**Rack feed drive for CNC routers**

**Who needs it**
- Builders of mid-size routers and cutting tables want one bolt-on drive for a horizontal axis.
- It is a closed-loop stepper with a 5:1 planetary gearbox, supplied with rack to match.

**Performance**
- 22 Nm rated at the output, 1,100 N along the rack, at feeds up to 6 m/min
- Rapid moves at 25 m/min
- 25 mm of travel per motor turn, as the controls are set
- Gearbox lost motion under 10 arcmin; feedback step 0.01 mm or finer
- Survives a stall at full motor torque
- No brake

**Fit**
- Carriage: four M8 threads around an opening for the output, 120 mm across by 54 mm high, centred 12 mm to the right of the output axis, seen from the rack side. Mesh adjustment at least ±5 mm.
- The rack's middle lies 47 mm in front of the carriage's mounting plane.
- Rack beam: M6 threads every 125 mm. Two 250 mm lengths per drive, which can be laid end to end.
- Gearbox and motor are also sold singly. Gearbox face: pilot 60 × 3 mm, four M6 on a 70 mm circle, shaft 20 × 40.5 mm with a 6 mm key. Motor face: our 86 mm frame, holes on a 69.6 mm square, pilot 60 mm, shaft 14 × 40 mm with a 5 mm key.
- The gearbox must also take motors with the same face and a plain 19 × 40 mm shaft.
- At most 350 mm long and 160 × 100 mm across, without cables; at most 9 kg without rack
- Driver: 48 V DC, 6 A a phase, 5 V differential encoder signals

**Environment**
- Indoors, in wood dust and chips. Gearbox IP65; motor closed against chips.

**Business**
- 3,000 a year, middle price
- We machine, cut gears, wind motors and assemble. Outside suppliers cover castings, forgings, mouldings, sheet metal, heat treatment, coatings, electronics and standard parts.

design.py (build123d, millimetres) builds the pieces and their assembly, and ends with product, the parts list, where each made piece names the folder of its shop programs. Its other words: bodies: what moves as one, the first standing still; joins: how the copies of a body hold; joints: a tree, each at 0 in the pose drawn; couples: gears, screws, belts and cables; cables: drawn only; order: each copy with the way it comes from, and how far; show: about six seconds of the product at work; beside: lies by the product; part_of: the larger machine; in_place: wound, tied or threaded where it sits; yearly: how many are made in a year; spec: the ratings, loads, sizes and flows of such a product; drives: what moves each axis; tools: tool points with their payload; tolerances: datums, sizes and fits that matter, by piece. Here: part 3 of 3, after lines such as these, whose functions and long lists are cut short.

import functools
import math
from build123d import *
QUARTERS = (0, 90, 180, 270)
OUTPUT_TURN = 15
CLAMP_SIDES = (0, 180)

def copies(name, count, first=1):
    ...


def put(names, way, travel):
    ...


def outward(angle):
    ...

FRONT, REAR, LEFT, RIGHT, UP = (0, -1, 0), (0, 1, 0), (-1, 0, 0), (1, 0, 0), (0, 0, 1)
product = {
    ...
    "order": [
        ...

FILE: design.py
        {"group": "motor", "steps": [
            {"put": ["Front cap-1"]},
            put("@stator", REAR, 20), put("@rotor", REAR, 140), put("Wave washer-1", REAR, 30), put("Rear cap-1", REAR, 45),
            put(copies("Tie screw", 4), FRONT, 95), put("@code wheel", REAR, 15), put("Hub set screw-1", UP, 10),
            {"put": ["@encoder"], "path": [[0, 0.4, 0], [0, 0, -60]]}, put(copies("Board screw", 2), REAR, 15),
            # The motor's leads are soldered through the rear cap's notch and the encoder's are plugged in; the cover's notch passes over
            # both, and the cables are pressed into the grommet from the side, so nothing is threaded
            put("Header plug-1", LEFT, 6),
            put("Encoder cover-1", REAR, 25), put(copies("Cover screw", 4), REAR, 40),
            put("Cable grommet-1", LEFT, 15), put("Cable block-1", LEFT, 15), put(copies("Block screw", 4), LEFT, 20), put("Motor key-1", UP, 10)]},
        {"put": ["Output housing-1"]},
        put("Output bearing cup-1", FRONT, 30), put("Output bearing cup-2", REAR, 20), put("@planet carrier", REAR, 85),
        put("Bearing spacer-1", FRONT, 70), put("Output bearing cone-1", FRONT, 65), put("Lock nut-1", FRONT, 55), put("Output seal-1", FRONT, 50),
        # The pinion goes on while an anvil still reaches the carrier's back; the plate passes over it later
        put("Output key-1", outward(OUTPUT_TURN), 15), put("Pinion collar-1", FRONT, 45), put("Pinion-1", FRONT, 30),
        put("End washer-1", FRONT, 40), put("End screw-1", FRONT, 50), put("Pinion set screw-1", outward(OUTPUT_TURN + 90), 15),
        put("O-ring-1", REAR, 40), put("Ring gear-1", REAR, 50),
        *[put(f"Barrel screw-{k}", outward(a), 15) for k, a in enumerate(QUARTERS, 1)],
        put("@input end", REAR, 40),
        *[put(f"Barrel screw-{k}", outward(a), 15) for k, a in enumerate(QUARTERS, 5)],
        put("Sleeve-1", REAR, 40), put("@motor", REAR, 50), put(copies("Motor washer", 4), REAR, 130), put(copies("Motor screw", 4), REAR, 130),
        *[put(f"Access plug-{k}", outward(a), 20) for k, a in enumerate(CLAMP_SIDES, 1)],
        put("Plate-1", FRONT, 80), put(copies("Plate screw", 4), FRONT, 25),
        # The plugs come on their cables
        put("Rack-2", RIGHT, 160), put("Rack-1", UP, 30), put(["Motor plug-1", "Encoder plug-1"], UP, 20),
    ],
    "show": [{"move": {"output": 720}, "seconds": 3}, {"move": {"output": 810}, "seconds": 0.8}, {"move": {"output": 0}, "seconds": 2.2}],
    "spec": {
        "grams": 8000,  # an estimate from motor, gearbox, plate and pinion, without the racks
        "volts": 48,
        "loads": [{"joint": "output", "newton_metres": 22}, {"on": "Pinion-1", "newtons": 1250, "way": [1100, 390, 430]}],  # pull, thrust and parting force
        "mates": [["Output housing-1", "PCD 70"], ["Front cap-1", "holes 69.6"]],
    },
}
